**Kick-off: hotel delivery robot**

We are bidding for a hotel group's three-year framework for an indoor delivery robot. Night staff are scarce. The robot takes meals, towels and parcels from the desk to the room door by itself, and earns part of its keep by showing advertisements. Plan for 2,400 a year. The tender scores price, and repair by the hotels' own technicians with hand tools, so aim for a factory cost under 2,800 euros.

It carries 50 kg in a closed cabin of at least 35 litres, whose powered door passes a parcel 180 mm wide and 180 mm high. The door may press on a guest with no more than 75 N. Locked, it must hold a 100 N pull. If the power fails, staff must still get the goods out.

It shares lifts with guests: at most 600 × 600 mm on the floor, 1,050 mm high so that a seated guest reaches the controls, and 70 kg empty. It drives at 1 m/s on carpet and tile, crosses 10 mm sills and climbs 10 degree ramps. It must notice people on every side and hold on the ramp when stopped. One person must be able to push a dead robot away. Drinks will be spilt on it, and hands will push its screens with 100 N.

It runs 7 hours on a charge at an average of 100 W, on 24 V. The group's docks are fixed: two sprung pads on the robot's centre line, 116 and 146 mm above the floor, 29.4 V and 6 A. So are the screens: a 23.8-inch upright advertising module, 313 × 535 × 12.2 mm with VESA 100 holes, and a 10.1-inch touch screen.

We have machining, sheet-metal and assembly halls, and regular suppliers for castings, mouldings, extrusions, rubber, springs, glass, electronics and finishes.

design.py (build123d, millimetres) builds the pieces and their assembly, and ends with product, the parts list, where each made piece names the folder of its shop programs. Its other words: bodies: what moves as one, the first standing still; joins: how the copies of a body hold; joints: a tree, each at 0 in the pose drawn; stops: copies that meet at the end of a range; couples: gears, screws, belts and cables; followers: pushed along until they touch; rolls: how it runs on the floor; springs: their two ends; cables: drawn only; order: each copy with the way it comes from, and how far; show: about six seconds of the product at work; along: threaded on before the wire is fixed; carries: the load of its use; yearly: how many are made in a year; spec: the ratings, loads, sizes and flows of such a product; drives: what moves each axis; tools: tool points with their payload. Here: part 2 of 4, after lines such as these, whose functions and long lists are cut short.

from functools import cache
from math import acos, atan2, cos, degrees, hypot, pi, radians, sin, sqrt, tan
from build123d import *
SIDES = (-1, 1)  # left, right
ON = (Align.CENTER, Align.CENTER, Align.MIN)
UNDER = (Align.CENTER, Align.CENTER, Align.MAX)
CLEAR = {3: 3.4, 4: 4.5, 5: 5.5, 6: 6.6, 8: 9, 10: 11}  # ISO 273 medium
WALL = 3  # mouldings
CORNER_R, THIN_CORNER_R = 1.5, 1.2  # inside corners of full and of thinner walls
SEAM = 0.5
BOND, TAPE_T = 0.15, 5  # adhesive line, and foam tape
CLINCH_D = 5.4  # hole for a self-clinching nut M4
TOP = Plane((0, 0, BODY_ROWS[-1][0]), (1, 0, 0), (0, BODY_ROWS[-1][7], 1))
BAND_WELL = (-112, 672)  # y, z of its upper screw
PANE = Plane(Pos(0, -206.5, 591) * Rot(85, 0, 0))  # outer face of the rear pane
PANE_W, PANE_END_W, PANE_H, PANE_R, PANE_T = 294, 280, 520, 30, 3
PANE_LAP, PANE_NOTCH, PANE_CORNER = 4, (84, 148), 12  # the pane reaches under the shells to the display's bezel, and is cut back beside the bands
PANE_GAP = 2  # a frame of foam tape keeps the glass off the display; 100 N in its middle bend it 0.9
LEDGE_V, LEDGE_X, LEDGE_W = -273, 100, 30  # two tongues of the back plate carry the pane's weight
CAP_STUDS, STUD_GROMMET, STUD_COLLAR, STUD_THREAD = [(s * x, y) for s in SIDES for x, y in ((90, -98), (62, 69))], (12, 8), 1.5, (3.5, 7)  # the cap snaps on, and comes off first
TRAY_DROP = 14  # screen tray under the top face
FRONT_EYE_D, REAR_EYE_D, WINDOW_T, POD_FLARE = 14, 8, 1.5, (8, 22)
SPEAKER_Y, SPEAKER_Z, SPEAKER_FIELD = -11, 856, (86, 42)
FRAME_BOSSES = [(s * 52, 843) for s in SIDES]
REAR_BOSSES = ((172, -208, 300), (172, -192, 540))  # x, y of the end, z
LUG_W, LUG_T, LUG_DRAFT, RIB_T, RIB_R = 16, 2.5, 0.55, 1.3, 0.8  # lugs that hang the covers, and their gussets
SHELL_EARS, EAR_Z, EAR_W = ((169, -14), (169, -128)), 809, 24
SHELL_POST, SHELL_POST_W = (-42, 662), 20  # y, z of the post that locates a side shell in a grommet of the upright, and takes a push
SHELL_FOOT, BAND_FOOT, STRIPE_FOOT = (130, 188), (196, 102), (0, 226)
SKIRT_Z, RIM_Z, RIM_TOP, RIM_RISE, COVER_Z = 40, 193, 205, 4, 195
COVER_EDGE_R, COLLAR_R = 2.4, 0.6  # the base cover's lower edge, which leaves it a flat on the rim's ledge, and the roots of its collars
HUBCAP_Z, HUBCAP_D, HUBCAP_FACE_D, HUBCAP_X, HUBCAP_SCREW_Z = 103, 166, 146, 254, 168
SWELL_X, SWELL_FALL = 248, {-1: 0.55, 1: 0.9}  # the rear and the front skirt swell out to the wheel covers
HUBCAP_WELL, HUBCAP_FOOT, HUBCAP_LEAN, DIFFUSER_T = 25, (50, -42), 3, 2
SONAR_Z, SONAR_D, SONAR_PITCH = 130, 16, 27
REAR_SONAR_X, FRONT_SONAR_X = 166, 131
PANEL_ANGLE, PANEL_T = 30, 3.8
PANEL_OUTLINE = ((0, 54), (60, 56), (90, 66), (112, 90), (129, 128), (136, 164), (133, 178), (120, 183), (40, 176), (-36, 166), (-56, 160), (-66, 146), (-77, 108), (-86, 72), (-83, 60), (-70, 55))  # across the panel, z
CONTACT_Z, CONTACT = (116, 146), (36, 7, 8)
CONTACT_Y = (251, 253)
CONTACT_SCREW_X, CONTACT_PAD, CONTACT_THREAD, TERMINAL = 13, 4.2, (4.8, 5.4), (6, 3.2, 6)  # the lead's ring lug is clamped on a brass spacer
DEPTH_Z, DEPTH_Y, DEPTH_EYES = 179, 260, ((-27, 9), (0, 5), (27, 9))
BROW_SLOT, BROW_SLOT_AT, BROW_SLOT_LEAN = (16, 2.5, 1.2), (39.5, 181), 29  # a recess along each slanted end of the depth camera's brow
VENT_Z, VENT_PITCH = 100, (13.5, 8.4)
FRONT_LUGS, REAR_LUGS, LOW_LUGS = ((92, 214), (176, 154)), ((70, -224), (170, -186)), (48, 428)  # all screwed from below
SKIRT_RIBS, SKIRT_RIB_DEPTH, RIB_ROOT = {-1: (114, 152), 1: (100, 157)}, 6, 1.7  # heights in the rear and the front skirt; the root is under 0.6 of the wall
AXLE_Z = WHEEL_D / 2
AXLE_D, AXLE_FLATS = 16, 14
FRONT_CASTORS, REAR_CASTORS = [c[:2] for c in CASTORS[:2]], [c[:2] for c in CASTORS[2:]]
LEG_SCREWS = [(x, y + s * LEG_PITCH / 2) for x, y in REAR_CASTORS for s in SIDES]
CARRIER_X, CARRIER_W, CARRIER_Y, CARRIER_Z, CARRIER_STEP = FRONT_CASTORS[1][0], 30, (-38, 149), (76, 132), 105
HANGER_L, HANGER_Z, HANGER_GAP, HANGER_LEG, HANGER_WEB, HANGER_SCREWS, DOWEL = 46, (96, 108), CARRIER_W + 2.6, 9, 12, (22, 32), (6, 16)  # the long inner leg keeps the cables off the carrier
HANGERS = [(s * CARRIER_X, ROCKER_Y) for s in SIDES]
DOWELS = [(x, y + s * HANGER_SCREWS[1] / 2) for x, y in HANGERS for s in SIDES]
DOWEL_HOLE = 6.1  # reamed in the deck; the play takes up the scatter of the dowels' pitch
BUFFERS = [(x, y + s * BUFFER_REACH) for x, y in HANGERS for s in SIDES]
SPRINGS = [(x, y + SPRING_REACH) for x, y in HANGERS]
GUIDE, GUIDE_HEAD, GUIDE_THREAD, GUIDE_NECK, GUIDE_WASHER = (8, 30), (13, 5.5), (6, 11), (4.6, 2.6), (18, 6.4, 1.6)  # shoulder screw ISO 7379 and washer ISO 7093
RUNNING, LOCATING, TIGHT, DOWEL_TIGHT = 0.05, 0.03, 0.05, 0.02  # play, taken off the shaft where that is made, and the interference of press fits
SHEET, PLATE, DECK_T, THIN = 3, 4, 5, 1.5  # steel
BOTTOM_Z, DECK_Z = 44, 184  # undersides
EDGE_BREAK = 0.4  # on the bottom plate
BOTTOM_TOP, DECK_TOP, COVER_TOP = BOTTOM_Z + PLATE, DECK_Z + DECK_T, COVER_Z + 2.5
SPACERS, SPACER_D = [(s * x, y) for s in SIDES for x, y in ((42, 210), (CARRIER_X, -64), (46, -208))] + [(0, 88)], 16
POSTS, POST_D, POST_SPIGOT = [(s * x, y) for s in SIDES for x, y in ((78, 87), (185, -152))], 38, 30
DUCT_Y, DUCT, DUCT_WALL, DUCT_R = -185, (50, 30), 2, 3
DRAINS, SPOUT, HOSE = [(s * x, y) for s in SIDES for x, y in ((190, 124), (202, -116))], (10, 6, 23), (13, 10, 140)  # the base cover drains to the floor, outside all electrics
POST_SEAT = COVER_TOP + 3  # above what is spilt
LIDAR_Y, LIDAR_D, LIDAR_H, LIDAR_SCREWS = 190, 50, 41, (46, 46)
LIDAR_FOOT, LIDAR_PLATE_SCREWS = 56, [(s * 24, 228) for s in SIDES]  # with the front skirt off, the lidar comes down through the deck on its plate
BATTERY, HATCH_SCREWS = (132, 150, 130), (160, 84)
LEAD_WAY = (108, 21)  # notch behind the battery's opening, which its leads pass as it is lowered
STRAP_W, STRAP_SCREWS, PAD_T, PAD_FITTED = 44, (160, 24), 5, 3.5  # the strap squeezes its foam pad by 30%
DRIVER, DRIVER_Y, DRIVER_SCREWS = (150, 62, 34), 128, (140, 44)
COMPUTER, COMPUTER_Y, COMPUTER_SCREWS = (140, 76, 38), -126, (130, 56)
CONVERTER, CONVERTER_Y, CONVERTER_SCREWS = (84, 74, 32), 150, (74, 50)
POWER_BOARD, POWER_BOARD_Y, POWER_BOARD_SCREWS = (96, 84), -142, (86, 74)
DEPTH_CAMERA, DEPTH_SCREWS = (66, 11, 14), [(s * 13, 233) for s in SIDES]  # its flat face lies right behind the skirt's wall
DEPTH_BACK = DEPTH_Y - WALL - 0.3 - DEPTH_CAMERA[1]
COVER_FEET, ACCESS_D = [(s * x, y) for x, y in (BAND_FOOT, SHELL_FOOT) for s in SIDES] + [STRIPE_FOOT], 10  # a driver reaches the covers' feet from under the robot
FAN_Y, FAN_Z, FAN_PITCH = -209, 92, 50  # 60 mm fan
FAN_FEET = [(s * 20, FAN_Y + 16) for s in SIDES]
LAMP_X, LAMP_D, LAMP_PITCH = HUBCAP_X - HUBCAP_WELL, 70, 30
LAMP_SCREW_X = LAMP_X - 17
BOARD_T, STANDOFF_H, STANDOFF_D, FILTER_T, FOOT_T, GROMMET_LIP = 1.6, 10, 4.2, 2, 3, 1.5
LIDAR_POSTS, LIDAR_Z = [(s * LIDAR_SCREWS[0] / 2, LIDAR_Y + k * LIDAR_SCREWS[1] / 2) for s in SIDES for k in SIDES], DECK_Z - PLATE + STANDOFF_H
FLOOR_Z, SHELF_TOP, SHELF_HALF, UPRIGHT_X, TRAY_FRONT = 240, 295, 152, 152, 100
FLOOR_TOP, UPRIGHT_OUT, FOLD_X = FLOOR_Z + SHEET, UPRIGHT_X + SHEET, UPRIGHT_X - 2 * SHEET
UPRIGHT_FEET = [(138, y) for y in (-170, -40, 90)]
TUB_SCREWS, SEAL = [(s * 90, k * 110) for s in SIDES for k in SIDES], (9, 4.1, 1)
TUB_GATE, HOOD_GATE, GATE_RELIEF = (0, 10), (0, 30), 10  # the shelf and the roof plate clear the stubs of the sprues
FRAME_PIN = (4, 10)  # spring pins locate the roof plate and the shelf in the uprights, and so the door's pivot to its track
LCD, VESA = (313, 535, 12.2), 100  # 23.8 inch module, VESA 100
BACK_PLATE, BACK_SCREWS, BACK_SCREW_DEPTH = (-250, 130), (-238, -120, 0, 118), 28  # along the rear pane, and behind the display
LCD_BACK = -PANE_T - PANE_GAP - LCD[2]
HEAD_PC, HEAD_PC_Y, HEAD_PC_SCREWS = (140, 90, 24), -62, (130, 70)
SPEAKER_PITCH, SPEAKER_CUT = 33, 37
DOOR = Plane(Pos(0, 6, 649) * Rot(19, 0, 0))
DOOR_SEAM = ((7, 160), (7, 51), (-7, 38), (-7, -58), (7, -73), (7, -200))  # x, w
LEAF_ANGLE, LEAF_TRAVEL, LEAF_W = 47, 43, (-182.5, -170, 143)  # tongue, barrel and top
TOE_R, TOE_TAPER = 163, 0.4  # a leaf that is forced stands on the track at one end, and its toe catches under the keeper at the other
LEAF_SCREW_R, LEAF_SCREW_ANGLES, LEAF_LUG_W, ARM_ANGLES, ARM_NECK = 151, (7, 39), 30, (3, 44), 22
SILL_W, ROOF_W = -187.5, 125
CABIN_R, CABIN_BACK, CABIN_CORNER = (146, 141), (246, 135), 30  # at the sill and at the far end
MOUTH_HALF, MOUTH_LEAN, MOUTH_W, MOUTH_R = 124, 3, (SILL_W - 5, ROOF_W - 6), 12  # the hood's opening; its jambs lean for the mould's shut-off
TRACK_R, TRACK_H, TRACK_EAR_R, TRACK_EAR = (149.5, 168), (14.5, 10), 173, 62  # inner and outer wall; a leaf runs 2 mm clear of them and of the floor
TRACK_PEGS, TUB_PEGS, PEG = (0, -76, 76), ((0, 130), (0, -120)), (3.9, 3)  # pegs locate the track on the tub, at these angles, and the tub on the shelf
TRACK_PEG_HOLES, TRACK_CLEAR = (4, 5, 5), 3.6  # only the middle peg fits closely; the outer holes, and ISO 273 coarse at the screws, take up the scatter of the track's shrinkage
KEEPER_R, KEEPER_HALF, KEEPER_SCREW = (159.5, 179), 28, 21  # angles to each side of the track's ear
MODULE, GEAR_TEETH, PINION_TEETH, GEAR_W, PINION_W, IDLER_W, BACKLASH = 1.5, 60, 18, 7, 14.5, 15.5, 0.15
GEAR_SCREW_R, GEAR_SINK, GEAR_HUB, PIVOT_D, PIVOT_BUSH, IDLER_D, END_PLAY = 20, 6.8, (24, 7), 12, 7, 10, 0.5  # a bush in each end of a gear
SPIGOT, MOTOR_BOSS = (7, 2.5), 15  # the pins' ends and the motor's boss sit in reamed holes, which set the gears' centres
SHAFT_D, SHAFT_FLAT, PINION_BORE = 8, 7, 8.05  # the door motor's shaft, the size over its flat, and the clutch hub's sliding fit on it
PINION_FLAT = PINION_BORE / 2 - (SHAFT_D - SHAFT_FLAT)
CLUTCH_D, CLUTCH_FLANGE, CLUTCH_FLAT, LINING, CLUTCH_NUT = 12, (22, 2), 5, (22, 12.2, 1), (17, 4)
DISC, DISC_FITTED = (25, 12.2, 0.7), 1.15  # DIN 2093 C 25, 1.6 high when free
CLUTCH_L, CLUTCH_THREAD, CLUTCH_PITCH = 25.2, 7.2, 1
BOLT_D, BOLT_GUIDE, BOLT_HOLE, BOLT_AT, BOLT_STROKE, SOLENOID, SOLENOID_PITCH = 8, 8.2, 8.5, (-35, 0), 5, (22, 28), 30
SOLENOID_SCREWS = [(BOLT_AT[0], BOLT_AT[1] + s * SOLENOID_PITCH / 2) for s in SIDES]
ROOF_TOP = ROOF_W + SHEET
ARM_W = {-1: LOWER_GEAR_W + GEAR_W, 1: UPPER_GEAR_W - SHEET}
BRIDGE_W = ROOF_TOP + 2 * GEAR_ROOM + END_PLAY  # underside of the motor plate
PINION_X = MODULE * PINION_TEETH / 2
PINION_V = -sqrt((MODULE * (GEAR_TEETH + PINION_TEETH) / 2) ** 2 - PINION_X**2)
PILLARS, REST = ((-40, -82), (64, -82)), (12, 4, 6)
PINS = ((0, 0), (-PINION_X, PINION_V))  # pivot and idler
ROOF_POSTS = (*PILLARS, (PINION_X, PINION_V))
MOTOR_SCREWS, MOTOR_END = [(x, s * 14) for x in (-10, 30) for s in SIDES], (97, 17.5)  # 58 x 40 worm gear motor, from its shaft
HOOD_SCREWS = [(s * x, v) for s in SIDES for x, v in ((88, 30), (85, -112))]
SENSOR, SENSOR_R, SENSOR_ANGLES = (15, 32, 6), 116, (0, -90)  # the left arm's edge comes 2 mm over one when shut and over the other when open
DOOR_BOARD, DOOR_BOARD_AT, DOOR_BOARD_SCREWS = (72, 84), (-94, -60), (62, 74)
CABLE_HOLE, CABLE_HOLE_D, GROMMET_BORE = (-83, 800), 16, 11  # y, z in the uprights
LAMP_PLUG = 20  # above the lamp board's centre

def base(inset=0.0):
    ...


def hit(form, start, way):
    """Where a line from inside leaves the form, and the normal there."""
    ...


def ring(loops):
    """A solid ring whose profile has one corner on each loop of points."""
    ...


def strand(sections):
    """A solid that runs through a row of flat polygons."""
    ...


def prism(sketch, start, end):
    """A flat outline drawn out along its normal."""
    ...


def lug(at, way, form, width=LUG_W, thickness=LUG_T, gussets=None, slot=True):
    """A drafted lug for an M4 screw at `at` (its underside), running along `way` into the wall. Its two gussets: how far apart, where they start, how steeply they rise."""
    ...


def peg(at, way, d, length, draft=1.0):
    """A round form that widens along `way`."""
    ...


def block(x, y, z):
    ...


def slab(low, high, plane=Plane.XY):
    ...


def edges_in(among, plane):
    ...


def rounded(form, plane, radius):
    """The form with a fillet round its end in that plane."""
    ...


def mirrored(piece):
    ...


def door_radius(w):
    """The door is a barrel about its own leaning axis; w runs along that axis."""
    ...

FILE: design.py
def pane_corners(low):
    wide, high, narrow = LCD[0] / 2, PANE_H / 2 + PANE_LAP, PANE_W / 2 + PANE_LAP
    return symmetric([(wide, low), (wide, PANE_NOTCH[0] - 10), (narrow, PANE_NOTCH[0]), (narrow, PANE_NOTCH[1]), (wide, PANE_NOTCH[1] + 10), (wide, high)])


def pane_shape(low):
    with BuildSketch() as outline:
        Polygon(*pane_corners(low), align=None)
        fillet(outline.vertices(), PANE_CORNER)
    return outline.sketch


def make_rear_pane():
    with BuildPart() as pane:
        extrude(pane_shape(LEDGE_V + BOND), PANE_T)
    return pane.part


def make_pane_tape():
    with BuildPart() as tape:
        with BuildSketch():
            add(pane_shape(LEDGE_V + PANE_GAP))
            RectangleRounded(PANE_W, PANE_H, PANE_R, mode=Mode.SUBTRACT)
        extrude(amount=PANE_GAP)
    return tape.part


def disc(d, thickness):
    with BuildPart() as piece:
        Cylinder(d / 2, thickness, align=ON)
    return piece.part


def make_front_window():
    return disc(FRONT_EYE_D, WINDOW_T)


def make_rear_window():
    return disc(REAR_EYE_D, WINDOW_T)


# ---------------------------------------------------------------- base covers


def panel_plane(side=1):
    """Square to the way that a grey corner panel faces."""
    return Plane((0, 0, 0), (side * cos(radians(PANEL_ANGLE)), -sin(radians(PANEL_ANGLE)), 0), (side * sin(radians(PANEL_ANGLE)), cos(radians(PANEL_ANGLE)), 0))


@cache
def sonar_places():
    """The five ultrasonic pairs, each on the skirt's outer face and looking level: three behind, then two in front."""
    places = []
    for x, way in ((-REAR_SONAR_X, -1), (0.001, -1), (REAR_SONAR_X, -1), (-FRONT_SONAR_X, 1), (FRONT_SONAR_X, 1)):
        point, normal = hit(base(), (x, 0, SONAR_Z), (0, way, 0))
        out = panel_plane(1 if x > 0 else -1).z_dir if way > 0 else Vector(normal.X, normal.Y, 0).normalized()
        places.append(Plane(point, Vector(0, 0, 1).cross(out), out))
    return places


def sonar_holes(place, d=SONAR_D, draft=0):
    return [peg(place.from_local_coords((s * SONAR_PITCH / 2, 0, -8)), place.z_dir, d, 16, draft) for s in SIDES]


def sonar_bezel(place, floor):
    """The shallow oblong recess round a pair."""
    with BuildPart() as recess:
        with BuildSketch(place.offset(-5)):
            SlotCenterToCenter(SONAR_PITCH, SONAR_D + 5)
        extrude(amount=14, taper=-2)
        add(floor, mode=Mode.SUBTRACT)
    return recess.part


def brow_form(inset=0.0, top=RIM_Z + 8):
    """The housing of the depth camera, under the rim at the front."""
    low = DEPTH_Z - 11 + inset
    faces = [Wire.make_polygon([(s * (half + spread - 1.2 * inset), y, z) for s, half, z in ((-1, 37, low - spread), (1, 37, low - spread), (1, 37 + 0.55 * (top - low), top), (-1, 37 + 0.55 * (top - low), top))])
             for y, spread in ((DEPTH_Y - 24, 8), (DEPTH_Y - inset, 0))]
    return Solid.make_loft(faces, True)


def contact_pad(k):
    return block((-CONTACT[0] / 2 - 3, CONTACT[0] / 2 + 3), (CONTACT_Y[k] - CONTACT_PAD, CONTACT_Y[k]), (CONTACT_Z[k] - 6, CONTACT_Z[k] + 6))


def swells(way, inset=0.0):
    """The cones that lead a skirt out to the rims of both wheel covers."""
    fall, small, large = SWELL_FALL[way], HUBCAP_D / 2 - 3, HUBCAP_D / 2 + 52
    foot = SWELL_X - (large - HUBCAP_D / 2 - 1) * fall - inset * hypot(1, fall)
    return [Solid.make_cone(large, small, (large - small) * fall, Plane((s * foot, 0, HUBCAP_Z), (0, -way, 0), (s, 0, 0))) for s in SIDES]


def skirt_rib(z, way):
    """A level rib inside a skirt, which tapers from the wall to its tip."""
    corners = []
    for angle in range(-78, 79, 4):
        point, normal = hit(base(WALL), (0, way * 125, z), (*bearing(way, angle), 0))
        out = Vector(normal.X, normal.Y).normalized()
        at = lambda depth, s: point - out * depth + (0, 0, s * (RIB_ROOT - (RIB_ROOT - RIB_T) * depth / SKIRT_RIB_DEPTH) / 2)
        corners.append((at(-1, -1), at(-1, 1), at(SKIRT_RIB_DEPTH, 1), at(SKIRT_RIB_DEPTH, -1)))
    return strand(corners)


def skirt_half(way, outer, inner, lugs):
    with BuildPart() as half:
        add(outer + swells(way))
        add(block((-300, 300), sorted((way * SEAM / 2, way * 300)), (SKIRT_Z, RIM_Z)), mode=Mode.INTERSECT)
        add(inner + swells(way, WALL), mode=Mode.SUBTRACT)
        with Locations((0, 0, HUBCAP_Z)):
            Cylinder(HUBCAP_D / 2 + 1, 600, rotation=(0, 90, 0), mode=Mode.SUBTRACT)
        add([lug((s * x, y, DECK_Z - LUG_T), (0, way, 0), base(WALL / 2), gussets=(LUG_W - 3, -4, -0.6)) for s in SIDES for x, y in lugs])
        add([lug((x, y, BOTTOM_Z - LUG_T), (0, way, 0), base(WALL / 2)) for x, y in grid(LOW_LUGS) if y * way > 0])
        add([skirt_rib(z, way) for z in SKIRT_RIBS[way]])
    return half.part


@cache
def front_skirt_moulding():
    with BuildPart() as skirt:
        add(skirt_half(1, base() + brow_form(), base(WALL) + brow_form(WALL), FRONT_LUGS))
        add([contact_pad(k) for k in (0, 1)])
        add([peg((s * CONTACT_SCREW_X, 244, z), (0, 1, 0), CLEAR[3], 12, 0) for s in SIDES for z in CONTACT_Z], mode=Mode.SUBTRACT)
        add([peg((0, 244, z), (0, 1, 0), TERMINAL[0] + 0.5, 12, 0) for z in CONTACT_Z], mode=Mode.SUBTRACT)
        add([peg((x, DEPTH_Y - 4, DEPTH_Z), (0, 1, 0), d, 6, 0) for x, d in DEPTH_EYES], mode=Mode.SUBTRACT)
        for s in SIDES:
            with BuildSketch(Plane.XZ.offset(-DEPTH_Y)), Locations((s * BROW_SLOT_AT[0], BROW_SLOT_AT[1])):
                SlotOverall(*BROW_SLOT[:2], rotation=90 - s * BROW_SLOT_LEAN)
            extrude(amount=BROW_SLOT[2], taper=3, mode=Mode.SUBTRACT)
    return skirt.part


def make_front_skirt():
    with BuildPart() as skirt:
        add(front_skirt_moulding())
        add([hole for place in sonar_places()[3:] for hole in sonar_holes(place)], mode=Mode.SUBTRACT)
    return skirt.part


def vent_holes():
    """Six staggered rows; the holes shrink toward the ends and the bottom."""
    holes = []
    for row, (count, largest) in enumerate(((19, 7.5), (22, 8), (23, 8), (24, 7.5), (23, 4.5), (20, 4))):
        for k in range(count):
            x = (k - (count - 1) / 2) * VENT_PITCH[0]
            holes.append(peg((x, -195, VENT_Z - row * VENT_PITCH[1]), (0, -1, 0), max(3.5, round(2 * (largest - abs(x) / 30)) / 2), 60, 0))
    return holes


@cache
def rear_skirt_moulding():
    with BuildSketch(Plane.XZ) as vent_field:
        with BuildLine():
            arch = Spline((-196, 30), (-186, 84), (-140, 108), (0, 114), (140, 108), (186, 84), (196, 30))
            Line(arch @ 0, arch @ 1)
        make_face()
    with BuildPart() as skirt:
        add(skirt_half(-1, base(), base(WALL), REAR_LUGS))
        add(prism(vent_field.sketch, -280, -120) - base(0.6), mode=Mode.SUBTRACT)
        add([sonar_bezel(place, base(0.35)) for place in sonar_places()[:3]], mode=Mode.SUBTRACT)
        add(vent_holes(), mode=Mode.SUBTRACT)
    return skirt.part


def make_rear_skirt():
    with BuildPart() as skirt:
        add(rear_skirt_moulding())
        add([hole for place in sonar_places()[:3] for hole in sonar_holes(place)], mode=Mode.SUBTRACT)
    return skirt.part


def rim_form(inset=0.0):
    """The rim steps out over the depth camera."""
    nose = [Wire.make_polygon([(s * (half - inset / 2), y, z) for s, half, y in ((-1, wide + 20, 232), (1, wide + 20, 232), (1, wide, front - inset), (-1, wide, front - inset))])
            for z, wide, front in ((RIM_Z - 1, 48, DEPTH_Y), (RIM_TOP + RIM_RISE + 0.5, 48.4, DEPTH_Y + 0.4))]
    return base(inset) + Solid.make_loft(nose, True)


def rim_crest(drop=0.0):
    """It rises there too."""
    with BuildSketch(Plane.XZ) as crest:
        Polygon((-58, RIM_TOP - 2), (58, RIM_TOP - 2), (46, RIM_TOP + RIM_RISE), (-46, RIM_TOP + RIM_RISE), align=None)
    return prism(crest.sketch, 230, 330).translate((0, 0, -drop))


def dish(inset, low, high, radius):
    """A slice of the rim's form, rounded along its lower edge."""
    return rounded(rim_form(inset) & slab(low, high), Plane.XY.offset(low), radius)


def make_rim():
    with BuildPart() as rim:
        add(rim_form())
        add(slab(RIM_Z, RIM_TOP) + rim_crest(), mode=Mode.INTERSECT)
        add(dish(2.5, COVER_Z, 220, THIN_CORNER_R), mode=Mode.SUBTRACT)
        add(base(8), mode=Mode.SUBTRACT)  # leaves the ledge that is bonded under the base cover
    return rim.part


def make_base_cover():
    """A tray with four drains; every other opening has a collar, as high as the rim but for the low ones under the posts"""
    openings, tip = [*[(spot, ACCESS_D) for spot in COVER_FEET], ((0, LIDAR_Y), LIDAR_D + 2)], COVER_Z - SPOUT[2]
    with BuildPart() as cover:
        add(dish(2.8, COVER_Z, RIM_TOP, COVER_EDGE_R))
        add(dish(5, COVER_TOP, 220, THIN_CORNER_R), mode=Mode.SUBTRACT)
        with BuildSketch(Plane.XY.offset(COVER_TOP)), Locations((0, DUCT_Y)):
            RectangleRounded(DUCT[0] + 4, DUCT[1] + 4, DUCT_R + 2)
        extrude(amount=RIM_TOP - COVER_TOP, taper=1)
        add([peg((x, y, z), (0, 0, way), POST_SPIGOT + 5, abs(z - COVER_Z - 1)) for x, y in POSTS for z, way in ((DECK_TOP, 1), (POST_SEAT, -1))])
        add([peg((*spot, RIM_TOP), (0, 0, -1), d + 3.5, RIM_TOP - COVER_Z - 1) for spot, d in openings])
        add([peg((x, y, tip), (0, 0, 1), SPOUT[0], SPOUT[2] + 1) for x, y in DRAINS])
        fillet([edge for floor in cover.faces().sort_by(SortBy.AREA)[-2:] for root in floor.inner_wires() for edge in root.edges()], COLLAR_R)
        add([peg((x, y, DECK_TOP), (0, 0, 1), POST_SPIGOT + 0.6, 12) for x, y in POSTS], mode=Mode.SUBTRACT)
        add([peg((*spot, COVER_Z), (0, 0, 1), d, 12) for spot, d in openings], mode=Mode.SUBTRACT)
        add([peg((x, y, tip), (0, 0, 1), SPOUT[1], SPOUT[2] + WALL) for x, y in DRAINS], mode=Mode.SUBTRACT)
        with BuildSketch(Plane.XY.offset(COVER_Z)), Locations((0, DUCT_Y)):
            RectangleRounded(DUCT[0] + 2 * BOND, DUCT[1] + 2 * BOND, DUCT_R)
        extrude(amount=12, taper=-LUG_DRAFT, mode=Mode.SUBTRACT)
    return cover.part


def make_vent_filter():
    with BuildPart() as mat:
        add(base(WALL + BOND) & block((-166, 166), (-280, -150), (50, 108)))
        add(base(WALL + BOND + FILTER_T), mode=Mode.SUBTRACT)
    return mat.part


def make_charging_contact():
    with BuildPart() as bar:
        Box(CONTACT[0], CONTACT[2], CONTACT[1], align=ON)
        fillet(bar.edges().filter_by(Axis.X), 1)
        with GridLocations(CONTACT_SCREW_X, 0, 3, 1):
            for d, depth in zip((3, TAP_DRILL[3]), CONTACT_THREAD):
                Cylinder(d / 2, depth, align=ON, mode=Mode.SUBTRACT)
    return bar.part


@cache
def make_right_corner_panel():
    plane, place = panel_plane(), sonar_places()[4]
    outline = [plane.x_dir * u + Vector(0, 0, z) for u, z in PANEL_OUTLINE]
    edge = Edge.make_spline(outline, periodic=True)
    spots = [(edge @ (k / 80), (edge % (k / 80)).cross(plane.z_dir)) for k in (*range(21, 80, 2), *range(1, 21, 2))]

    def loop(inward, height):
        return [hit(base(), point + across * inward, plane.z_dir)[0] + plane.z_dir * height for point, across in spots]

    with BuildPart() as panel:
        add(base(-PANEL_T))
        add(Solid.extrude(Face(Wire([edge])), plane.z_dir * 320), mode=Mode.INTERSECT)
        add(base(-BOND), mode=Mode.SUBTRACT)
        add(ring([loop(-3, 0.8), loop(9, 5.6), loop(-3, 9)]), mode=Mode.SUBTRACT)  # bevelled border
        add(sonar_bezel(place, base(0.5 - PANEL_T)), mode=Mode.SUBTRACT)
        add(sonar_holes(place, SONAR_D + 0.2, 1), mode=Mode.SUBTRACT)
    return panel.part


def make_left_corner_panel():
    return mirrored(make_right_corner_panel())


def hubcap_form(inset=0.0):
    """The wheel cover's outside; its face lies on z = 0 and y points up."""
    with BuildPart() as form:
        with BuildSketch(Plane.XZ):
            Polygon((0, -inset), (0, -24 - inset), (HUBCAP_D / 2 + 0.5 - inset, -24 - inset), (HUBCAP_D / 2 - inset, -5 - 0.6 * inset), (HUBCAP_FACE_D / 2 - inset / 4, -inset), align=None)
            if inset:
                fillet(vertices().sort_by(Axis.X)[2:4], CORNER_R)
        revolve(axis=Axis.Z)
    return form.part


def hubcap_flat():
    """What lies below the skirt's edge; the cut rises inward, for the mould's shut-off."""
    return Pos(0, SKIRT_Z - HUBCAP_Z) * Rot(HUBCAP_LEAN, 0, 0) * block((-100, 100), (-40, 0), (-40, 10))


def make_wheel_cover():
    screw = Vector(0, HUBCAP_SCREW_Z - HUBCAP_Z, -HUBCAP_WELL)
    dots = [(i * 4.6, j * 4.6) for i in range(-11, 12) for j in range(-11, 12) if (i + j) % 2 == 0 and hypot(i, j) < 11.3]
    with BuildPart() as cover:
        add(hubcap_form())
        add(hubcap_form(2.5), mode=Mode.SUBTRACT)
        add(hubcap_flat(), mode=Mode.SUBTRACT)
        add(peg(screw, (0, 0, 1), 10, HUBCAP_WELL - 1.5, 0.6))
        add(peg(screw + (0, 0, 2.5), (0, 0, 1), 6.2, HUBCAP_WELL, 0.6), mode=Mode.SUBTRACT)
        add(peg(screw, (0, 0, 1), CLEAR[3], 4), mode=Mode.SUBTRACT)
        for x, y in symmetric([HUBCAP_FOOT]):  # hollow feet take a knock to the bracket
            add(peg((x, y, -HUBCAP_WELL), (0, 0, 1), 8, HUBCAP_WELL - 1.5, 0.6))
            add(peg((x, y, -HUBCAP_WELL), (0, 0, 1), 5.6, HUBCAP_WELL - 2.5, -0.6), mode=Mode.SUBTRACT)
        add([peg((x, y, -3), (0, 0, 1), round(4.2 - hypot(x, y) / 24, 1), 4, 0) for x, y in dots], mode=Mode.SUBTRACT)
    return cover.part


def make_wheel_diffuser():
    return disc(112, DIFFUSER_T)


# ---------------------------------------------------------------- sheet metal, all of it


def grid(pitch, centre=(0, 0)):
    return [(centre[0] + s * pitch[0] / 2, centre[1] + k * pitch[1] / 2) for s in SIDES for k in SIDES]


def bearing(r, angle):
    """A place round the door's axis; the angle runs from the front toward the right."""
    return r * sin(radians(angle)), r * cos(radians(angle))


def symmetric(half):
    return [*half, *[(-x, y) for x, y in half[::-1]]]


def holes(points, d):
    return [Face(Wire.make_circle(d / 2, Plane((*p, 0)))) for p in points]


def bores(points, way, d):
    return [peg(Vector(p) - Vector(way) * 5, way, d, 10, 0) for p in points]


def flange(plane, at, out, width, height, t=SHEET, up=1, angle=90):
    """A flange on a sheet that lies on the plane. Its bend, of inside radius t, starts at `at` and runs toward `out`."""
    way = plane.x_dir * out[0] + plane.y_dir * out[1]
    section = Plane(plane.from_local_coords((*at, t * (up < 0))), way, way.cross(plane.z_dir * up))
    turn = lambda r, a, run=0: (r * sin(radians(a)) + run * cos(radians(a)), 2 * t - r * cos(radians(a)) + run * sin(radians(a)))
    with BuildPart() as bent:
        with BuildSketch(section):
            with BuildLine():
                for r in (t, 2 * t):
                    ThreePointArc(turn(r, 0), turn(r, angle / 2), turn(r, angle))
                Line((0, 0), (0, t))
                Polyline(turn(t, angle), turn(t, angle, height - 2 * t), turn(2 * t, angle, height - 2 * t), turn(2 * t, angle))
            make_face()
        extrude(amount=width / 2, both=True)
    return bent.part


def deck_outline(half, front, back, front_r, back_r, lugs):
    """A plate that follows the covers, cut back behind the screw of each lug."""
    with BuildSketch() as outline:
        Polygon(*symmetric([(half, -back), (half, front)]), align=None)
        fillet(outline.vertices().group_by(Axis.Y)[-1], front_r)
        fillet(outline.vertices().group_by(Axis.Y)[0], back_r)
        for x, y, angle in lugs:
            with Locations(Pos(x, y) * Rot(0, 0, angle) * Pos(38, 0)):
                RectangleRounded(60, LUG_W + 4, 1.5, mode=Mode.SUBTRACT)
    return outline.sketch


def bottom_blank():
    with BuildPart() as plate:
        with BuildSketch():
            Polygon(*symmetric([(60, -222), (60, -160), (132, -110), (132, 100), (56, 150), (56, 221)]), align=None)
            add(holes(REAR_CASTORS, 131), mode=Mode.SUBTRACT)  # the castors swing here, and the front ones rock to and fro
            with Locations(*FRONT_CASTORS):
                SlotCenterPoint((0, 8), (0, 16), 126, mode=Mode.SUBTRACT)
            add(holes([(x, y - 18) for x, y in FRONT_CASTORS], 115), mode=Mode.SUBTRACT)
            Rectangle(BATTERY[0] + 1, BATTERY[1] + 1, mode=Mode.SUBTRACT)  # the battery comes out downward on its hatch
            Rectangle(STRAP_SCREWS[0] + 22, STRAP_W + 4, mode=Mode.SUBTRACT)
            with Locations((0, -BATTERY[1] / 2 - 1)):
                Rectangle(LEAD_WAY[0], 2 * LEAD_WAY[1], mode=Mode.SUBTRACT)
            fillet(vertices().filter_by(lambda p: abs(p.Y - FRONT_CASTORS[0][1]) > 45), 4)
            add(holes(SPACERS, CLEAR[6]) + holes(grid(HATCH_SCREWS) + grid(LOW_LUGS) + FAN_FEET, 4) + holes(grid(CONVERTER_SCREWS, (0, CONVERTER_Y)), 3), mode=Mode.SUBTRACT)
            add(holes(grid(POWER_BOARD_SCREWS, (0, POWER_BOARD_Y)), STANDOFF_D), mode=Mode.SUBTRACT)
        extrude(amount=PLATE)
    return plate.part


def make_bottom_plate():
    """A hand that changes the battery meets its outline and its opening."""
    with BuildPart() as plate:
        add(bottom_blank())
        chamfer([edge for face in plate.faces().filter_by(Plane.XY) for wire in face.wires().sort_by(SortBy.LENGTH)[-2:] for edge in wire.edges()], EDGE_BREAK)
    return plate.part


def skirt_screws():
    return [(s * x, y) for s in SIDES for x, y in FRONT_LUGS + REAR_LUGS]


def hanger_screws():
    return [spot for hanger in HANGERS for spot in grid(HANGER_SCREWS, hanger)]

def make_deck():
    with BuildPart() as deck:
        with BuildSketch():
            add(deck_outline(234, 240, 240, 205, 140, [(x, y, 90 if y > 0 else -90) for x, y in skirt_screws()]))
            add(holes(SPACERS + hanger_screws(), CLEAR[6]) + holes(POSTS + LEG_SCREWS + BUFFERS, CLEAR[8]) + holes(skirt_screws() + LIDAR_PLATE_SCREWS, 4), mode=Mode.SUBTRACT)
            add(holes(DOWELS, DOWEL_HOLE) + holes(COVER_FEET, ACCESS_D) + holes(SPRINGS, GUIDE_THREAD[0]) + holes(DRAINS, HOSE[0] + 2), mode=Mode.SUBTRACT)
            add(holes(grid((2 * LAMP_SCREW_X, LAMP_PITCH)), CLEAR[3]) + holes(DEPTH_SCREWS, 3), mode=Mode.SUBTRACT)
            add(holes(grid(DRIVER_SCREWS, (0, DRIVER_Y)) + grid(COMPUTER_SCREWS, (0, COMPUTER_Y)), 3), mode=Mode.SUBTRACT)
            with Locations((0, LIDAR_Y)):
                RectangleRounded(LIDAR_FOOT + 2, LIDAR_FOOT + 2, 5, mode=Mode.SUBTRACT)
                Rectangle(ACCESS_D, STRIPE_FOOT[1] - LIDAR_Y, align=(Align.CENTER, Align.MIN), mode=Mode.SUBTRACT)
            with Locations((0, DUCT_Y)):
                RectangleRounded(DUCT[0] - 2 * DUCT_WALL, DUCT[1] - 2 * DUCT_WALL, DUCT_R, mode=Mode.SUBTRACT)
            RectangleRounded(140, 110, 20, mode=Mode.SUBTRACT)
            with GridLocations(2 * LAMP_X + 18, 0, 2, 1):
                RectangleRounded(20, 60, 3, mode=Mode.SUBTRACT)  # room for the wheel covers
        extrude(amount=DECK_T)
    return deck.part


def make_lidar_plate():
    half, front = LIDAR_FOOT / 2 + 3, LIDAR_PLATE_SCREWS[0][1] + 8
    with BuildPart() as plate:
        with BuildSketch():
            Polygon(*symmetric([(half, LIDAR_Y - half + 1), (half, front), (ACCESS_D / 2 + 1, front), (ACCESS_D / 2 + 1, STRIPE_FOOT[1] - ACCESS_D / 2)]), align=None)
            fillet(vertices(), 4)
            add(holes(LIDAR_POSTS, STANDOFF_D) + holes(LIDAR_PLATE_SCREWS, CLEAR[4]) + holes([(0, LIDAR_Y)], 36), mode=Mode.SUBTRACT)
        extrude(amount=PLATE)
    return plate.part


def make_battery_hatch():
    with BuildPart() as hatch:
        with BuildSketch():
            Polygon(*symmetric([(58, -101), (95, -55), (95, 52), (62, 78)]), align=None)
            fillet(vertices(), 6)
            add(holes(grid(HATCH_SCREWS), CLEAR[4]) + holes(grid(STRAP_SCREWS), 4), mode=Mode.SUBTRACT)
        extrude(amount=PLATE)
    return hatch.part


def make_battery_strap():
    """Its crown lies on the battery's pad, at z = 0."""
    side, drop = BATTERY[0] / 2 + 0.5, BATTERY[2] + PAD_FITTED - 2 * THIN
    with BuildPart() as strap:
        Box(2 * (side - THIN), STRAP_W, THIN, align=ON)
        for s in SIDES:
            add(flange(Plane.XY, (s * (side - THIN), 0), (s, 0), STRAP_W, drop + THIN, THIN, -1))
            add(flange(Plane((s * side, 0, -drop), (0, 0, -1), (s, 0, 0)), (0, 0), (1, 0), STRAP_W, 22, THIN))
        add(bores([(x, y, -BATTERY[2] - PAD_FITTED) for x, y in grid(STRAP_SCREWS)], (0, 0, 1), CLEAR[4]), mode=Mode.SUBTRACT)
    return strap.part


def make_battery_pad():
    with BuildPart() as pad:
        Box(BATTERY[0] - 10, STRAP_W, PAD_T, align=ON)
    return pad.part


def make_screen_tape():
    with BuildPart() as tape:
        Box(20, 120, TAPE_T, align=ON)
    return tape.part


def make_fan_bracket():
    """The fan lies on z = 0, centred on the origin."""
    foot = BOTTOM_TOP - FAN_Z
    with BuildPart() as bracket:
        with BuildSketch():
            Polygon(*symmetric([(34, foot + 2 * SHEET), (34, 34)]), align=None)
            fillet(vertices().group_by(Axis.Y)[-1], 5)
            add(holes([(0, 0)], 57) + holes(grid((FAN_PITCH, FAN_PITCH)), 3), mode=Mode.SUBTRACT)
        extrude(amount=SHEET)
        add(flange(Plane.XY, (0, foot + 2 * SHEET), (0, -1), 68, 23))
        add(bores([(x, foot, y - FAN_Y) for x, y in FAN_FEET], (0, 1, 0), CLEAR[4]), mode=Mode.SUBTRACT)
    return bracket.part


def make_lamp_bracket():
    """Its outer face lies on z = 0, centred on the wheel cover."""
    top, inner = DECK_Z - HUBCAP_Z, Plane.XY.offset(-SHEET)
    with BuildPart() as bracket:
        with BuildSketch(inner):
            Polygon(*symmetric([(HUBCAP_FOOT[0] + 8, HUBCAP_FOOT[1] - 8), (HUBCAP_FOOT[0] + 8, HUBCAP_FOOT[1] + 4), (23, 0), (23, top - 2 * SHEET)]), align=None)
            fillet(vertices().group_by(Axis.Y)[0], 5)
            add(holes([(s * LAMP_PITCH / 2, 0) for s in SIDES], STANDOFF_D) + holes([(0, HUBCAP_SCREW_Z - HUBCAP_Z)], 3) + holes([(0, LAMP_PLUG)], CABLE_HOLE_D), mode=Mode.SUBTRACT)
        extrude(amount=SHEET)
        add(flange(inner, (0, top - 2 * SHEET), (0, 1), 46, 24, up=-1))
        add(bores([(s * LAMP_PITCH / 2, top, LAMP_SCREW_X - LAMP_X) for s in SIDES], (0, 1, 0), 3), mode=Mode.SUBTRACT)
    return bracket.part


def make_camera_bracket():
    """It lies on the deck and hangs down over its front edge."""
    top, fold, (x, y) = Plane.XY.offset(DECK_TOP), DEPTH_BACK - 2 * THIN, DEPTH_SCREWS[1]
    with BuildPart() as bracket:
        with BuildSketch(top):
            Polygon(*symmetric([(6, y - 1), (6, y - 6), (x + 7, y - 6), (x + 7, fold)]), align=None)
            add(holes(DEPTH_SCREWS, CLEAR[3]), mode=Mode.SUBTRACT)
        extrude(amount=THIN)
        add(flange(top, (0, fold), (0, 1), 2 * (x + 7), 17, THIN, -1))
        add(bores([(s * x, DEPTH_BACK, DEPTH_Z) for s in SIDES], (0, 1, 0), CLEAR[3]), mode=Mode.SUBTRACT)
    return bracket.part


def make_body_floor():
    with BuildPart() as floor:
        with BuildSketch():
            add(deck_outline(222, 236, 240, 203, 135, [(x, y, 90 if x == 0 else 180 * (x < 0)) for x, y in COVER_FEET]))
            add(holes(POSTS, CLEAR[8]) + holes(COVER_FEET + symmetric(UPRIGHT_FEET), CLINCH_D), mode=Mode.SUBTRACT)
            with Locations((0, DUCT_Y)):
                RectangleRounded(DUCT[0] + 2 * BOND, DUCT[1] + 2 * BOND, DUCT_R, mode=Mode.SUBTRACT)
        extrude(amount=SHEET)
    return floor.part


def cross_screws():
    """y and z of the screws that hold each cross member between the uprights."""
    side = lambda plane, spots: [tuple(plane.from_local_coords((0, *p)))[1:] for p in spots]
    return {"shelf": [(y, SHELF_TOP - 17) for y in (-120, -15, 90)],
            "roof": side(DOOR, [(v, ROOF_W + 17) for v in (-100, -40)]),
            "back": side(PANE, [(v, LCD_BACK - BACK_SCREW_DEPTH) for v in BACK_SCREWS]),
            "tray": side(TOP, [(y, -TRAY_DROP - 25) for y in (-95, -58)])}


def cross_pins():
    return {"shelf": [(y, SHELF_TOP - 17) for y in (-138, 103)], "roof": [tuple(DOOR.from_local_coords((0, v, ROOF_W + 17)))[1:] for v in (-117, -23)]}


def cross_bores(member):
    return [bore for spots, d in ((cross_screws()[member], CLINCH_D), (cross_pins().get(member, ()), FRAME_PIN[0])) for bore in bores([(s * UPRIGHT_X, y, z) for s in SIDES for y, z in spots], (1, 0, 0), d)]


@cache
def make_right_upright():
    web, foot = Plane.YZ.offset(UPRIGHT_X), FLOOR_TOP + 2 * SHEET
    (_, low_y, low_z), (_, high_y, high_z) = [(x, y + 2 * SHEET, z) for x, y, z in REAR_BOSSES]
    over, under = EAR_Z + SHEET, EAR_Z - 2 * SHEET
    with BuildPart() as upright:
        with BuildSketch(web):
            Polygon((low_y, foot), (112, foot), (112, 330), (60, 440), (-44, 790), (-44, over), (16, over), (16, 879), (-40, 881), (-112, 888), (-112, under),
                    (-158, under), (-170, 690), (high_y, high_z + 20), (high_y, high_z - 20), (low_y, low_z + 20), align=None)
            with BuildSketch(mode=Mode.PRIVATE) as windows:
                Polygon((-150, 325), (65, 325), (5, 470), (-140, 470), align=None)
                Polygon((-135, 510), (-8, 510), (-46, 640), (-125, 640), align=None)
                fillet(windows.vertices(), 18)
            add(windows.sketch, mode=Mode.SUBTRACT)
            add(holes([p for member in cross_screws().values() for p in member], CLEAR[4]) + holes([BAND_WELL], CLINCH_D) + holes([CABLE_HOLE, SHELL_POST], CABLE_HOLE_D), mode=Mode.SUBTRACT)
            add(holes([p for member in cross_pins().values() for p in member], FRAME_PIN[0]), mode=Mode.SUBTRACT)
            add(holes([(SPEAKER_Y, SPEAKER_Z)], SPEAKER_CUT) + holes(grid((SPEAKER_PITCH,) * 2, (SPEAKER_Y, SPEAKER_Z)), 3), mode=Mode.SUBTRACT)
        extrude(amount=SHEET)
        add(flange(web, (-40, foot), (0, -1), 290, 25, up=-1))
        add(flange(web, (SHELL_EARS[0][1], over), (0, -1), EAR_W, 25))
        add(flange(web, (SHELL_EARS[1][1], under), (0, 1), EAR_W, 25))
        add([flange(web, at, (-1, 0), 30, 28) for at in ((low_y, low_z), (high_y, high_z))])
        add(bores([(x, y, FLOOR_TOP) for x, y in UPRIGHT_FEET], (0, 0, 1), CLEAR[4]) + bores(REAR_BOSSES, (0, 1, 0), CLEAR[4]), mode=Mode.SUBTRACT)
        add(bores([(x, y, EAR_Z) for x, y in SHELL_EARS], (0, 0, 1), CLINCH_D), mode=Mode.SUBTRACT)
    return upright.part


def make_left_upright():
    return mirrored(make_right_upright())


def make_shelf():
    under = Plane.XY.offset(SHELF_TOP - SHEET)
    with BuildPart() as shelf:
        with BuildSketch(under):
            Rectangle(2 * FOLD_X, 2 * SHELF_HALF)
            add(holes(TUB_SCREWS, CLINCH_D) + holes([TUB_GATE], GATE_RELIEF) + holes(TUB_PEGS[:1], FRAME_PIN[0]), mode=Mode.SUBTRACT)
            with Locations(TUB_PEGS[1]):
                SlotCenterToCenter(3, FRAME_PIN[0] + 0.1, rotation=90, mode=Mode.SUBTRACT)
        extrude(amount=SHEET)
        add([flange(under, (s * FOLD_X, 0), (s, 0), 2 * SHELF_HALF - 8, 26, up=-1) for s in SIDES])
        add([flange(under, (0, s * SHELF_HALF), (0, s), 2 * FOLD_X - 8, 20, up=-1) for s in SIDES])
        add(cross_bores("shelf"), mode=Mode.SUBTRACT)
    return shelf.part


def make_back_plate():
    """It carries the display, whose back lies at z = 0, and braces the uprights against each other."""
    inner, fold, length, middle = Plane.XY.offset(-THIN), UPRIGHT_X - 2 * THIN, BACK_PLATE[1] - BACK_PLATE[0], sum(BACK_PLATE) / 2
    with BuildPart() as plate:
        with BuildSketch(inner):
            with Locations((0, middle)):
                Rectangle(2 * fold, length)
                with GridLocations(94, 92, 3, 4):
                    Circle(34, mode=Mode.SUBTRACT)
            with Locations(*symmetric([(LEDGE_X, LEDGE_V + THIN)])):
                Rectangle(LEDGE_W, BACK_PLATE[0] - LEDGE_V, align=(Align.CENTER, Align.MIN))
            add(holes(grid((VESA, VESA)), CLEAR[4]), mode=Mode.SUBTRACT)
        extrude(amount=THIN)
        add([flange(inner, (s * LEDGE_X, LEDGE_V + THIN), (0, -1), LEDGE_W, THIN - LCD_BACK, THIN) for s in SIDES])
        add([flange(inner, (s * fold, middle), (s, 0), length, BACK_SCREW_DEPTH + 8, THIN, -1) for s in SIDES])
        add(bores([(s * UPRIGHT_X, v, -BACK_SCREW_DEPTH) for s in SIDES for v in BACK_SCREWS], (1, 0, 0), CLINCH_D), mode=Mode.SUBTRACT)
    return plate.part


def make_screen_tray():
    under, lean = TOP.offset(-TRAY_DROP - SHEET), degrees(atan2(TOP.z_dir.Y, TOP.z_dir.Z))
    front = (TRAY_FRONT - 2 * SHEET - under.offset(-SHEET).origin.Y) / TOP.y_dir.Y
    with BuildPart() as tray:
        with BuildSketch(under):
            Polygon(*symmetric([(FOLD_X, -110), (FOLD_X, -44), (118, -30), (108, 60), (66, front), (38, front), (30, 82)]), align=None)
            add(holes(CAP_STUDS, STUD_GROMMET[0]) + holes(grid(HEAD_PC_SCREWS, (0, HEAD_PC_Y)), 3), mode=Mode.SUBTRACT)
            with Locations((0, 33)):
                RectangleRounded(92, 72, 12, mode=Mode.SUBTRACT)
        extrude(amount=SHEET)
        add([flange(under, (s * FOLD_X, -77), (s, 0), 66, 34, up=-1) for s in SIDES])
        add([flange(under, (x, front), (0, 1), 28, 42, up=-1, angle=90 - lean) for x, _ in FRAME_BOSSES])
        add(cross_bores("tray") + bores([(x, TRAY_FRONT, z) for x, z in FRAME_BOSSES], (0, 1, 0), CLEAR[4]), mode=Mode.SUBTRACT)
    return tray.part


def make_roof_plate():
    under = DOOR.offset(ROOF_W)
    with BuildPart() as roof:
        with BuildSketch(under):
            Polygon(*symmetric([(FOLD_X, -124), (FOLD_X, -16), (128, 12), (14, 128)]), align=None)
            add(holes(PINS, SPIGOT[0]) + holes(ROOF_POSTS, CLEAR[4]) + holes(HOOD_SCREWS, CLINCH_D) + holes([bearing(SENSOR_R, a) for a in SENSOR_ANGLES], 3), mode=Mode.SUBTRACT)
            add(holes(grid(DOOR_BOARD_SCREWS, DOOR_BOARD_AT), STANDOFF_D) + holes([HOOD_GATE], GATE_RELIEF), mode=Mode.SUBTRACT)
        extrude(amount=SHEET)
        add([flange(under, (s * FOLD_X, -70), (s, 0), 108, 26) for s in SIDES])
        add(cross_bores("roof"), mode=Mode.SUBTRACT)
    return roof.part


def make_motor_plate():
    with BuildPart() as plate:
        with BuildSketch():
            Polygon((-54, -92), (80, -92), (60, -30), (10, 14), (-48, 25), align=None)
            fillet(vertices(), 8)
            add(holes(PINS, SPIGOT[0]) + holes([(PINION_X, PINION_V)], MOTOR_BOSS) + holes([BOLT_AT], BOLT_GUIDE) + holes(SOLENOID_SCREWS, 3), mode=Mode.SUBTRACT)
            add(holes([*PILLARS, *[(PINION_X + x, PINION_V + v) for x, v in MOTOR_SCREWS]], CLEAR[4]), mode=Mode.SUBTRACT)
        extrude(amount=SHEET)
    return plate.part


# ---------------------------------------------------------------- cabin and door


def meshed(turn, teeth, centre, other_teeth, other_centre):
    """How far a wheel is turned to mesh with one that is turned by `turn`."""
    line = degrees(atan2(other_centre[1] - centre[1], other_centre[0] - centre[0]))
    return (line + 180 + ((line - turn) * teeth + 180) / other_teeth) % (360 / other_teeth)


PINION_TURN = meshed(0, GEAR_TEETH, (0, 0), PINION_TEETH, (PINION_X, PINION_V))
IDLER_TURN = meshed(PINION_TURN, PINION_TEETH, (PINION_X, PINION_V), PINION_TEETH, PINS[1])
GEAR_TURN = {1: 0, -1: meshed(IDLER_TURN, PINION_TEETH, PINS[1], GEAR_TEETH, (0, 0))}


def gear_screws(side):
    return [bearing(GEAR_SCREW_R, 120 * k - GEAR_TURN[side]) for k in range(3)]


def leaf_screws(side):
    return [bearing(LEAF_SCREW_R, side * a) for a in LEAF_SCREW_ANGLES]


def door_arm(side):
    with BuildPart() as arm:
        with BuildSketch():
            with BuildLine():
                rim = ThreePointArc(*[bearing(LEAF_SCREW_R + 7, side * a) for a in (ARM_ANGLES[0], LEAF_ANGLE / 2, ARM_ANGLES[1])])
                Polyline(rim @ 0, *[bearing(ARM_NECK, side * (LEAF_ANGLE / 2 + s * 90)) for s in SIDES], rim @ 1)
            make_face()
            Circle(GEAR_SCREW_R + 9)
            fillet(vertices().filter_by(lambda p: hypot(p.X, p.Y) > 100), 4)
            add(holes([(0, 0)], GEAR_HUB[0] + 1) + holes(gear_screws(side), 3) + holes(leaf_screws(side), CLINCH_D), mode=Mode.SUBTRACT)
        extrude(amount=SHEET)
    return arm.part


def make_left_arm():
    return door_arm(-1)


def make_right_arm():
    return door_arm(1)


def barrel(inset=0.0, past=0.0):
    """The door's surface as a solid, with the straight tongue that runs in the track."""
    foot, low, top = LEAF_W
    with BuildPart() as drum:
        with BuildSketch(Plane((0, 0, 0), (0, -1, 0), (-1, 0, 0))):
            with BuildLine():
                crown = ThreePointArc(*[(door_radius(w) - inset, w) for w in (low, 0, top + past)])
                Polyline(crown @ 0, (door_radius(low) - inset, foot - past), (0, foot - past), (0, top + past), crown @ 1)
            make_face()
        revolve(axis=Axis.Z)
    return drum.part


def toe(inset=0.0):
    """The flange round the tongue's lower edge."""
    tongue, low, high = door_radius(LEAF_W[1]), LEAF_W[0] + inset, LEAF_W[0] + WALL - inset
    with BuildPart() as flange_ring:
        with BuildSketch(Plane.XZ):
            Polygon((tongue - 1, low), (tongue, low), (TOE_R - inset, low + TOE_TAPER), (TOE_R - inset, high - TOE_TAPER), (tongue - 1, high), align=None)
        revolve(axis=Axis.Z)
    return flange_ring.part


def door_leaf(side):
    with BuildPart() as leaf:
        add(barrel() - barrel(WALL, 1))
        add(toe())
        add([lug((x, v, ARM_W[side] - WALL), (*bearing(1, side * LEAF_ANGLE / 2), 0), barrel(WALL / 2), LEAF_LUG_W, WALL, (LUG_W - 3, -4, -0.9)) for x, v in leaf_screws(side)])
        with BuildSketch(Plane.XZ):
            Polygon(*[*[(x + side * SEAM, w) for x, w in DOOR_SEAM], (side * 200, -200), (side * 200, 160)][::side], align=None)
        extrude(amount=-200, mode=Mode.INTERSECT)
        with BuildSketch():
            Polygon(*[(0, 0), bearing(300, side * LEAF_ANGLE), bearing(300, -side * 10)][::side], align=None)
        extrude(amount=200, both=True, mode=Mode.INTERSECT)
    return leaf.part


def make_left_leaf():
    return door_leaf(-1)


def make_right_leaf():
    return door_leaf(1)


def cabin_section(plane, r, back, inset):
    r, back = r - inset, back - inset
    with BuildSketch(plane) as section:
        with BuildLine():
            ThreePointArc((r, 0), (0, r), (-r, 0))
            FilletPolyline((-r, 0), (-r, -back), (r, -back), (r, 0), radius=CABIN_CORNER - inset)
        make_face()
    return section.sketch.face().outer_wire()


def tub_form(inset=0.0):
    floor = Plane((0, 57, SHELF_TOP + inset))
    form = Solid.make_loft([cabin_section(floor, CABIN_R[1], 219, inset), cabin_section(DOOR.offset(SILL_W + inset / 3), CABIN_R[0], CABIN_BACK[0], inset)], True)
    return rounded(form, floor, CORNER_R + WALL - inset)


def hood_form(inset=0.0):
    ends = (DOOR.offset(SILL_W - inset / 3), DOOR.offset(ROOF_W - inset))
    form = Solid.make_loft([cabin_section(plane, r, back + inset / 3 * k, inset) for k, (plane, r, back) in enumerate(zip(ends, CABIN_R, CABIN_BACK))], True)
    return rounded(form, ends[1], CORNER_R + WALL - inset)


def hood_mouth():
    low, high = MOUTH_W
    with BuildPart() as mouth:
        with BuildSketch(Plane(DOOR.location * Plane.XZ.location)):
            Polygon(*symmetric([(MOUTH_HALF, low), (MOUTH_HALF - (high - low) * tan(radians(MOUTH_LEAN)), high)]), align=None)
            fillet(vertices().group_by(Axis.Y)[-1], MOUTH_R)
        extrude(amount=-200)
    return mouth.part


def track_screws():
    return [bearing(TRACK_EAR_R, s * TRACK_EAR) for s in SIDES]


def keeper_screws():
    return [bearing(TRACK_EAR_R, s * TRACK_EAR + k * KEEPER_SCREW) for s in SIDES for k in SIDES]


def track_pegs():
    return [bearing(sum(TRACK_R) / 2, a) for a in TRACK_PEGS]


@cache
def tub_moulding():  # with the hood it holds 40 litres
    with BuildPart() as tub:
        add(tub_form())
        with BuildSketch(DOOR.offset(SILL_W)):
            Circle(TRACK_R[1])
            add(holes(track_screws() + keeper_screws(), 18))
            with Locations((0, 4)):
                Rectangle(400, 200, align=(Align.CENTER, Align.MAX), mode=Mode.SUBTRACT)
        extrude(amount=WALL / DOOR.z_dir.Z, dir=(0, 0, -1))
        fillet(edges_in(tub.edges(Select.NEW), DOOR.offset(SILL_W - WALL)), CORNER_R)
        add(tub_form(WALL), mode=Mode.SUBTRACT)
        add(bores([(x, y, SHELF_TOP) for x, y in TUB_SCREWS], (0, 0, 1), CLEAR[4]), mode=Mode.SUBTRACT)
        add([peg((x, y, SHELF_TOP), (0, 0, -1), *PEG, -2) for x, y in TUB_PEGS])
    return tub.part


def make_cabin_tub():
    with BuildPart() as tub:
        add(tub_moulding())
        add(bores([DOOR.from_local_coords((x, v, SILL_W)) for x, v in track_screws() + keeper_screws()], DOOR.z_dir, TRACK_CLEAR), mode=Mode.SUBTRACT)
        for spot, d in zip(track_pegs(), TRACK_PEG_HOLES):
            add(bores([DOOR.from_local_coords((*spot, SILL_W))], DOOR.z_dir, d), mode=Mode.SUBTRACT)
    return tub.part


def make_cabin_hood():
    with BuildPart() as hood:
        add(hood_form() - hood_form(WALL))
        add(hood_mouth(), mode=Mode.SUBTRACT)
        with BuildSketch(DOOR.offset(ROOF_W)):
            add(holes(HOOD_SCREWS, CLEAR[4]) + holes(PINS + ROOF_POSTS, 11) + holes([bearing(SENSOR_R, a) for a in SENSOR_ANGLES], 4))
        extrude(amount=-WALL - 1, mode=Mode.SUBTRACT)
    return hood.part


def make_door_track():
    (inner, outer), (high, low) = TRACK_R, TRACK_H
    with BuildPart() as track:
        with BuildSketch(Plane.XZ):
            Polygon((inner, 0), (outer, 0), (outer - 0.2, low), (outer - 2.8, low), (outer - 3, WALL), (inner + 3, WALL), (inner + 2.8, high), (inner + 0.3, high), align=None)
            fillet(vertices().group_by(Axis.Y)[1], CORNER_R)
        revolve(axis=Axis.Z, revolution_arc=180)
        with BuildSketch():
            add(holes(track_screws() + keeper_screws(), 18))
        extrude(amount=WALL)
        add([peg((x, v, low), (0, 0, -1), 7.5, low - WALL) for x, v in keeper_screws()])
        add([peg((x, v, 0), (0, 0, -1), *PEG, -2) for x, v in track_pegs()])
        add([peg((x, v, 0), (0, 0, 1), TRACK_CLEAR, low, LUG_DRAFT) for x, v in track_screws() + keeper_screws()], mode=Mode.SUBTRACT)
    return track.part


def make_door_keeper():
    with BuildPart() as keeper:
        with BuildSketch():
            with BuildLine():
                for r in KEEPER_R:
                    ThreePointArc(*[bearing(r, k * KEEPER_HALF) for k in (-1, 0, 1)])
                for s in SIDES:
                    Line(*[bearing(r, s * KEEPER_HALF) for r in KEEPER_R])
            make_face()
            fillet(vertices(), 3)
            add(holes([bearing(TRACK_EAR_R, s * KEEPER_SCREW) for s in SIDES], 3), mode=Mode.SUBTRACT)
        extrude(amount=SHEET)
    return keeper.part


def spur_outline(teeth):
    """Involute teeth of 20 degrees, the first one on +x."""
    pitch, pressure = MODULE * teeth / 2, radians(20)
    root, tip, base_r = pitch - 1.25 * MODULE, pitch + MODULE, pitch * cos(pressure)
    involute = lambda a: tan(a) - a
    half = lambda r: (pi * MODULE / 2 - BACKLASH) / (2 * pitch) + involute(pressure) - involute(acos(min(base_r / r, 1)))
    start = max(root, base_r)
    radii = [start + (tip - start) * k / 4 for k in range(5)]
    with BuildSketch() as outline:
        with BuildLine():
            for k in range(teeth):
                at = lambda r, a: (r * cos(a + 2 * pi * k / teeth), r * sin(a + 2 * pi * k / teeth))
                for s in SIDES:
                    Spline([at(r, s * half(r)) for r in radii])
                    if start > root:
                        Line(at(root, s * half(root)), at(start, s * half(start)))
                ThreePointArc(at(tip, -half(tip)), at(tip, 0), at(tip, half(tip)))
                ThreePointArc(at(root, half(root)), at(root, pi / teeth), at(root, 2 * pi / teeth - half(root)))
        make_face()
    return outline.sketch


def make_door_gear():
    with BuildPart() as gear:
        extrude(spur_outline(GEAR_TEETH), GEAR_W, dir=(0, 0, 1))
        Cylinder(GEAR_HUB[0] / 2, GEAR_W + GEAR_HUB[1], align=ON)
        Hole(PIVOT_D / 2 + 1)  # H7 for the bushes
        with Locations(*[Pos(x, y) * Rot(180, 0, 0) for x, y in gear_screws(1)]):
            CounterSinkHole(CLEAR[3] / 2, GEAR_SINK / 2, counter_sink_angle=90)
        with Locations(BOLT_AT):
            Hole(BOLT_HOLE / 2)
    return gear.part


def make_motor_pinion():
    with BuildPart() as pinion:
        extrude(spur_outline(PINION_TEETH), PINION_W, dir=(0, 0, 1))
        Hole(CLUTCH_D / 2)
    return pinion.part


def flatted(d, flat):
    """A circle with one flat, so far from its centre."""
    with BuildSketch() as outline:
        Circle(d / 2)
        with Locations((flat, 0)):
            Rectangle(d, d, align=(Align.MIN, Align.CENTER), mode=Mode.SUBTRACT)
    return outline.sketch


def make_clutch_hub():  # its end has an M12 x 1 thread, and a flat that keys the clutch plate
    with BuildPart() as hub:
        Cylinder(CLUTCH_FLANGE[0] / 2, CLUTCH_FLANGE[1], align=ON)
        Cylinder((CLUTCH_D - RUNNING) / 2, CLUTCH_L, align=ON)
        chamfer(hub.edges().sort_by(Axis.Z)[-1], BREAK)
        with Locations((CLUTCH_FLAT + 1, 0, CLUTCH_L)):
            Box(2, CLUTCH_D, CLUTCH_THREAD, align=UNDER, mode=Mode.SUBTRACT)
        extrude(flatted(PINION_BORE, PINION_FLAT), CLUTCH_L, mode=Mode.SUBTRACT)
    return hub.part


def make_clutch_plate():
    with BuildPart() as plate:
        with BuildSketch():
            Circle(DISC[0] / 2 + 0.5)
            add(flatted(DISC[1], CLUTCH_FLAT + 0.1), mode=Mode.SUBTRACT)
        extrude(amount=THIN)
    return plate.part


def make_idler_pinion():
    with BuildPart() as pinion:
        extrude(spur_outline(PINION_TEETH), IDLER_W, dir=(0, 0, 1))
        Hole(IDLER_D / 2)
    return pinion.part


# ---------------------------------------------------------------- turned, milled and sawn pieces

BREAK = 0.5  # lead-in chamfer
# Steps from the bottom up as (diameter, length), then (thread, depth) at the bottom and at the top
POST = ((POST_SPIGOT, POST_SEAT - DECK_TOP), (POST_D, FLOOR_Z - POST_SEAT)), (8, 15), (8, 15)
SPACER = ((SPACER_D, DECK_Z - BOTTOM_TOP),), (6, 14), (6, 14)
PIN_END = (SPIGOT[0] - LOCATING, SPIGOT[1])
PIVOT_PIN = (PIN_END, (PIVOT_D - RUNNING, BRIDGE_W - ROOF_TOP), PIN_END), (5, 11), (5, 11)
IDLER_PIN = (PIN_END, (IDLER_D - RUNNING, IDLER_W + 0.3), (14, BRIDGE_W - ROOF_TOP - IDLER_W - 0.3), PIN_END), (5, 11), (5, 11)
PILLAR = ((10, BRIDGE_W - ROOF_TOP),), (4, 7), (4, 7)
PITCH = {3: 0.5, 4: 0.7, 5: 0.8, 6: 1, 8: 1.25, 10: 1.5}
TAP_DRILL = {3: 2.5, 4: 3.3, 5: 4.2, 6: 5, 8: 6.8, 10: 8.5}


def tapped(at, way, thread, depth):
    """A blind thread and the drilled hole under it."""
    return peg(at, way, thread, depth, 0) + peg(at, way, TAP_DRILL[thread], depth + 4 * PITCH[thread], 0)


def stud(steps, bottom, top):
    """A stepped round bar with a tapped hole in each end."""
    with BuildPart() as bar:
        z = 0
        for d, length in steps:
            with Locations((0, 0, z)):
                Cylinder(d / 2, length, align=ON)
            z += length
        rims = bar.edges().filter_by(GeomType.CIRCLE).sort_by(Axis.Z)
        chamfer([rims[0], rims[-1]], BREAK)
        add([tapped((0, 0, 0), (0, 0, 1), *bottom), tapped((0, 0, z), (0, 0, -1), *top)], mode=Mode.SUBTRACT)
    return bar.part


def make_post():
    return stud(*POST)


def make_spacer():
    return stud(*SPACER)


def make_pivot_pin():
    return stud(*PIVOT_PIN)


def make_idler_pin():
    return stud(*IDLER_PIN)


def make_pillar():
    return stud(*PILLAR)


def tube(outer, inner, length):
    with BuildPart() as piece:
        Cylinder(outer / 2, length, align=ON)
        Hole(inner / 2)
    return piece.part


def make_pinion_rest():
    return tube(*REST)


AXLE_SLOT = (AXLE_D + 0.1, AXLE_Z + AXLE_FLATS / 2 - CARRIER_Z[0])  # half a millimetre shallower than the flats, so that the clamp squeezes
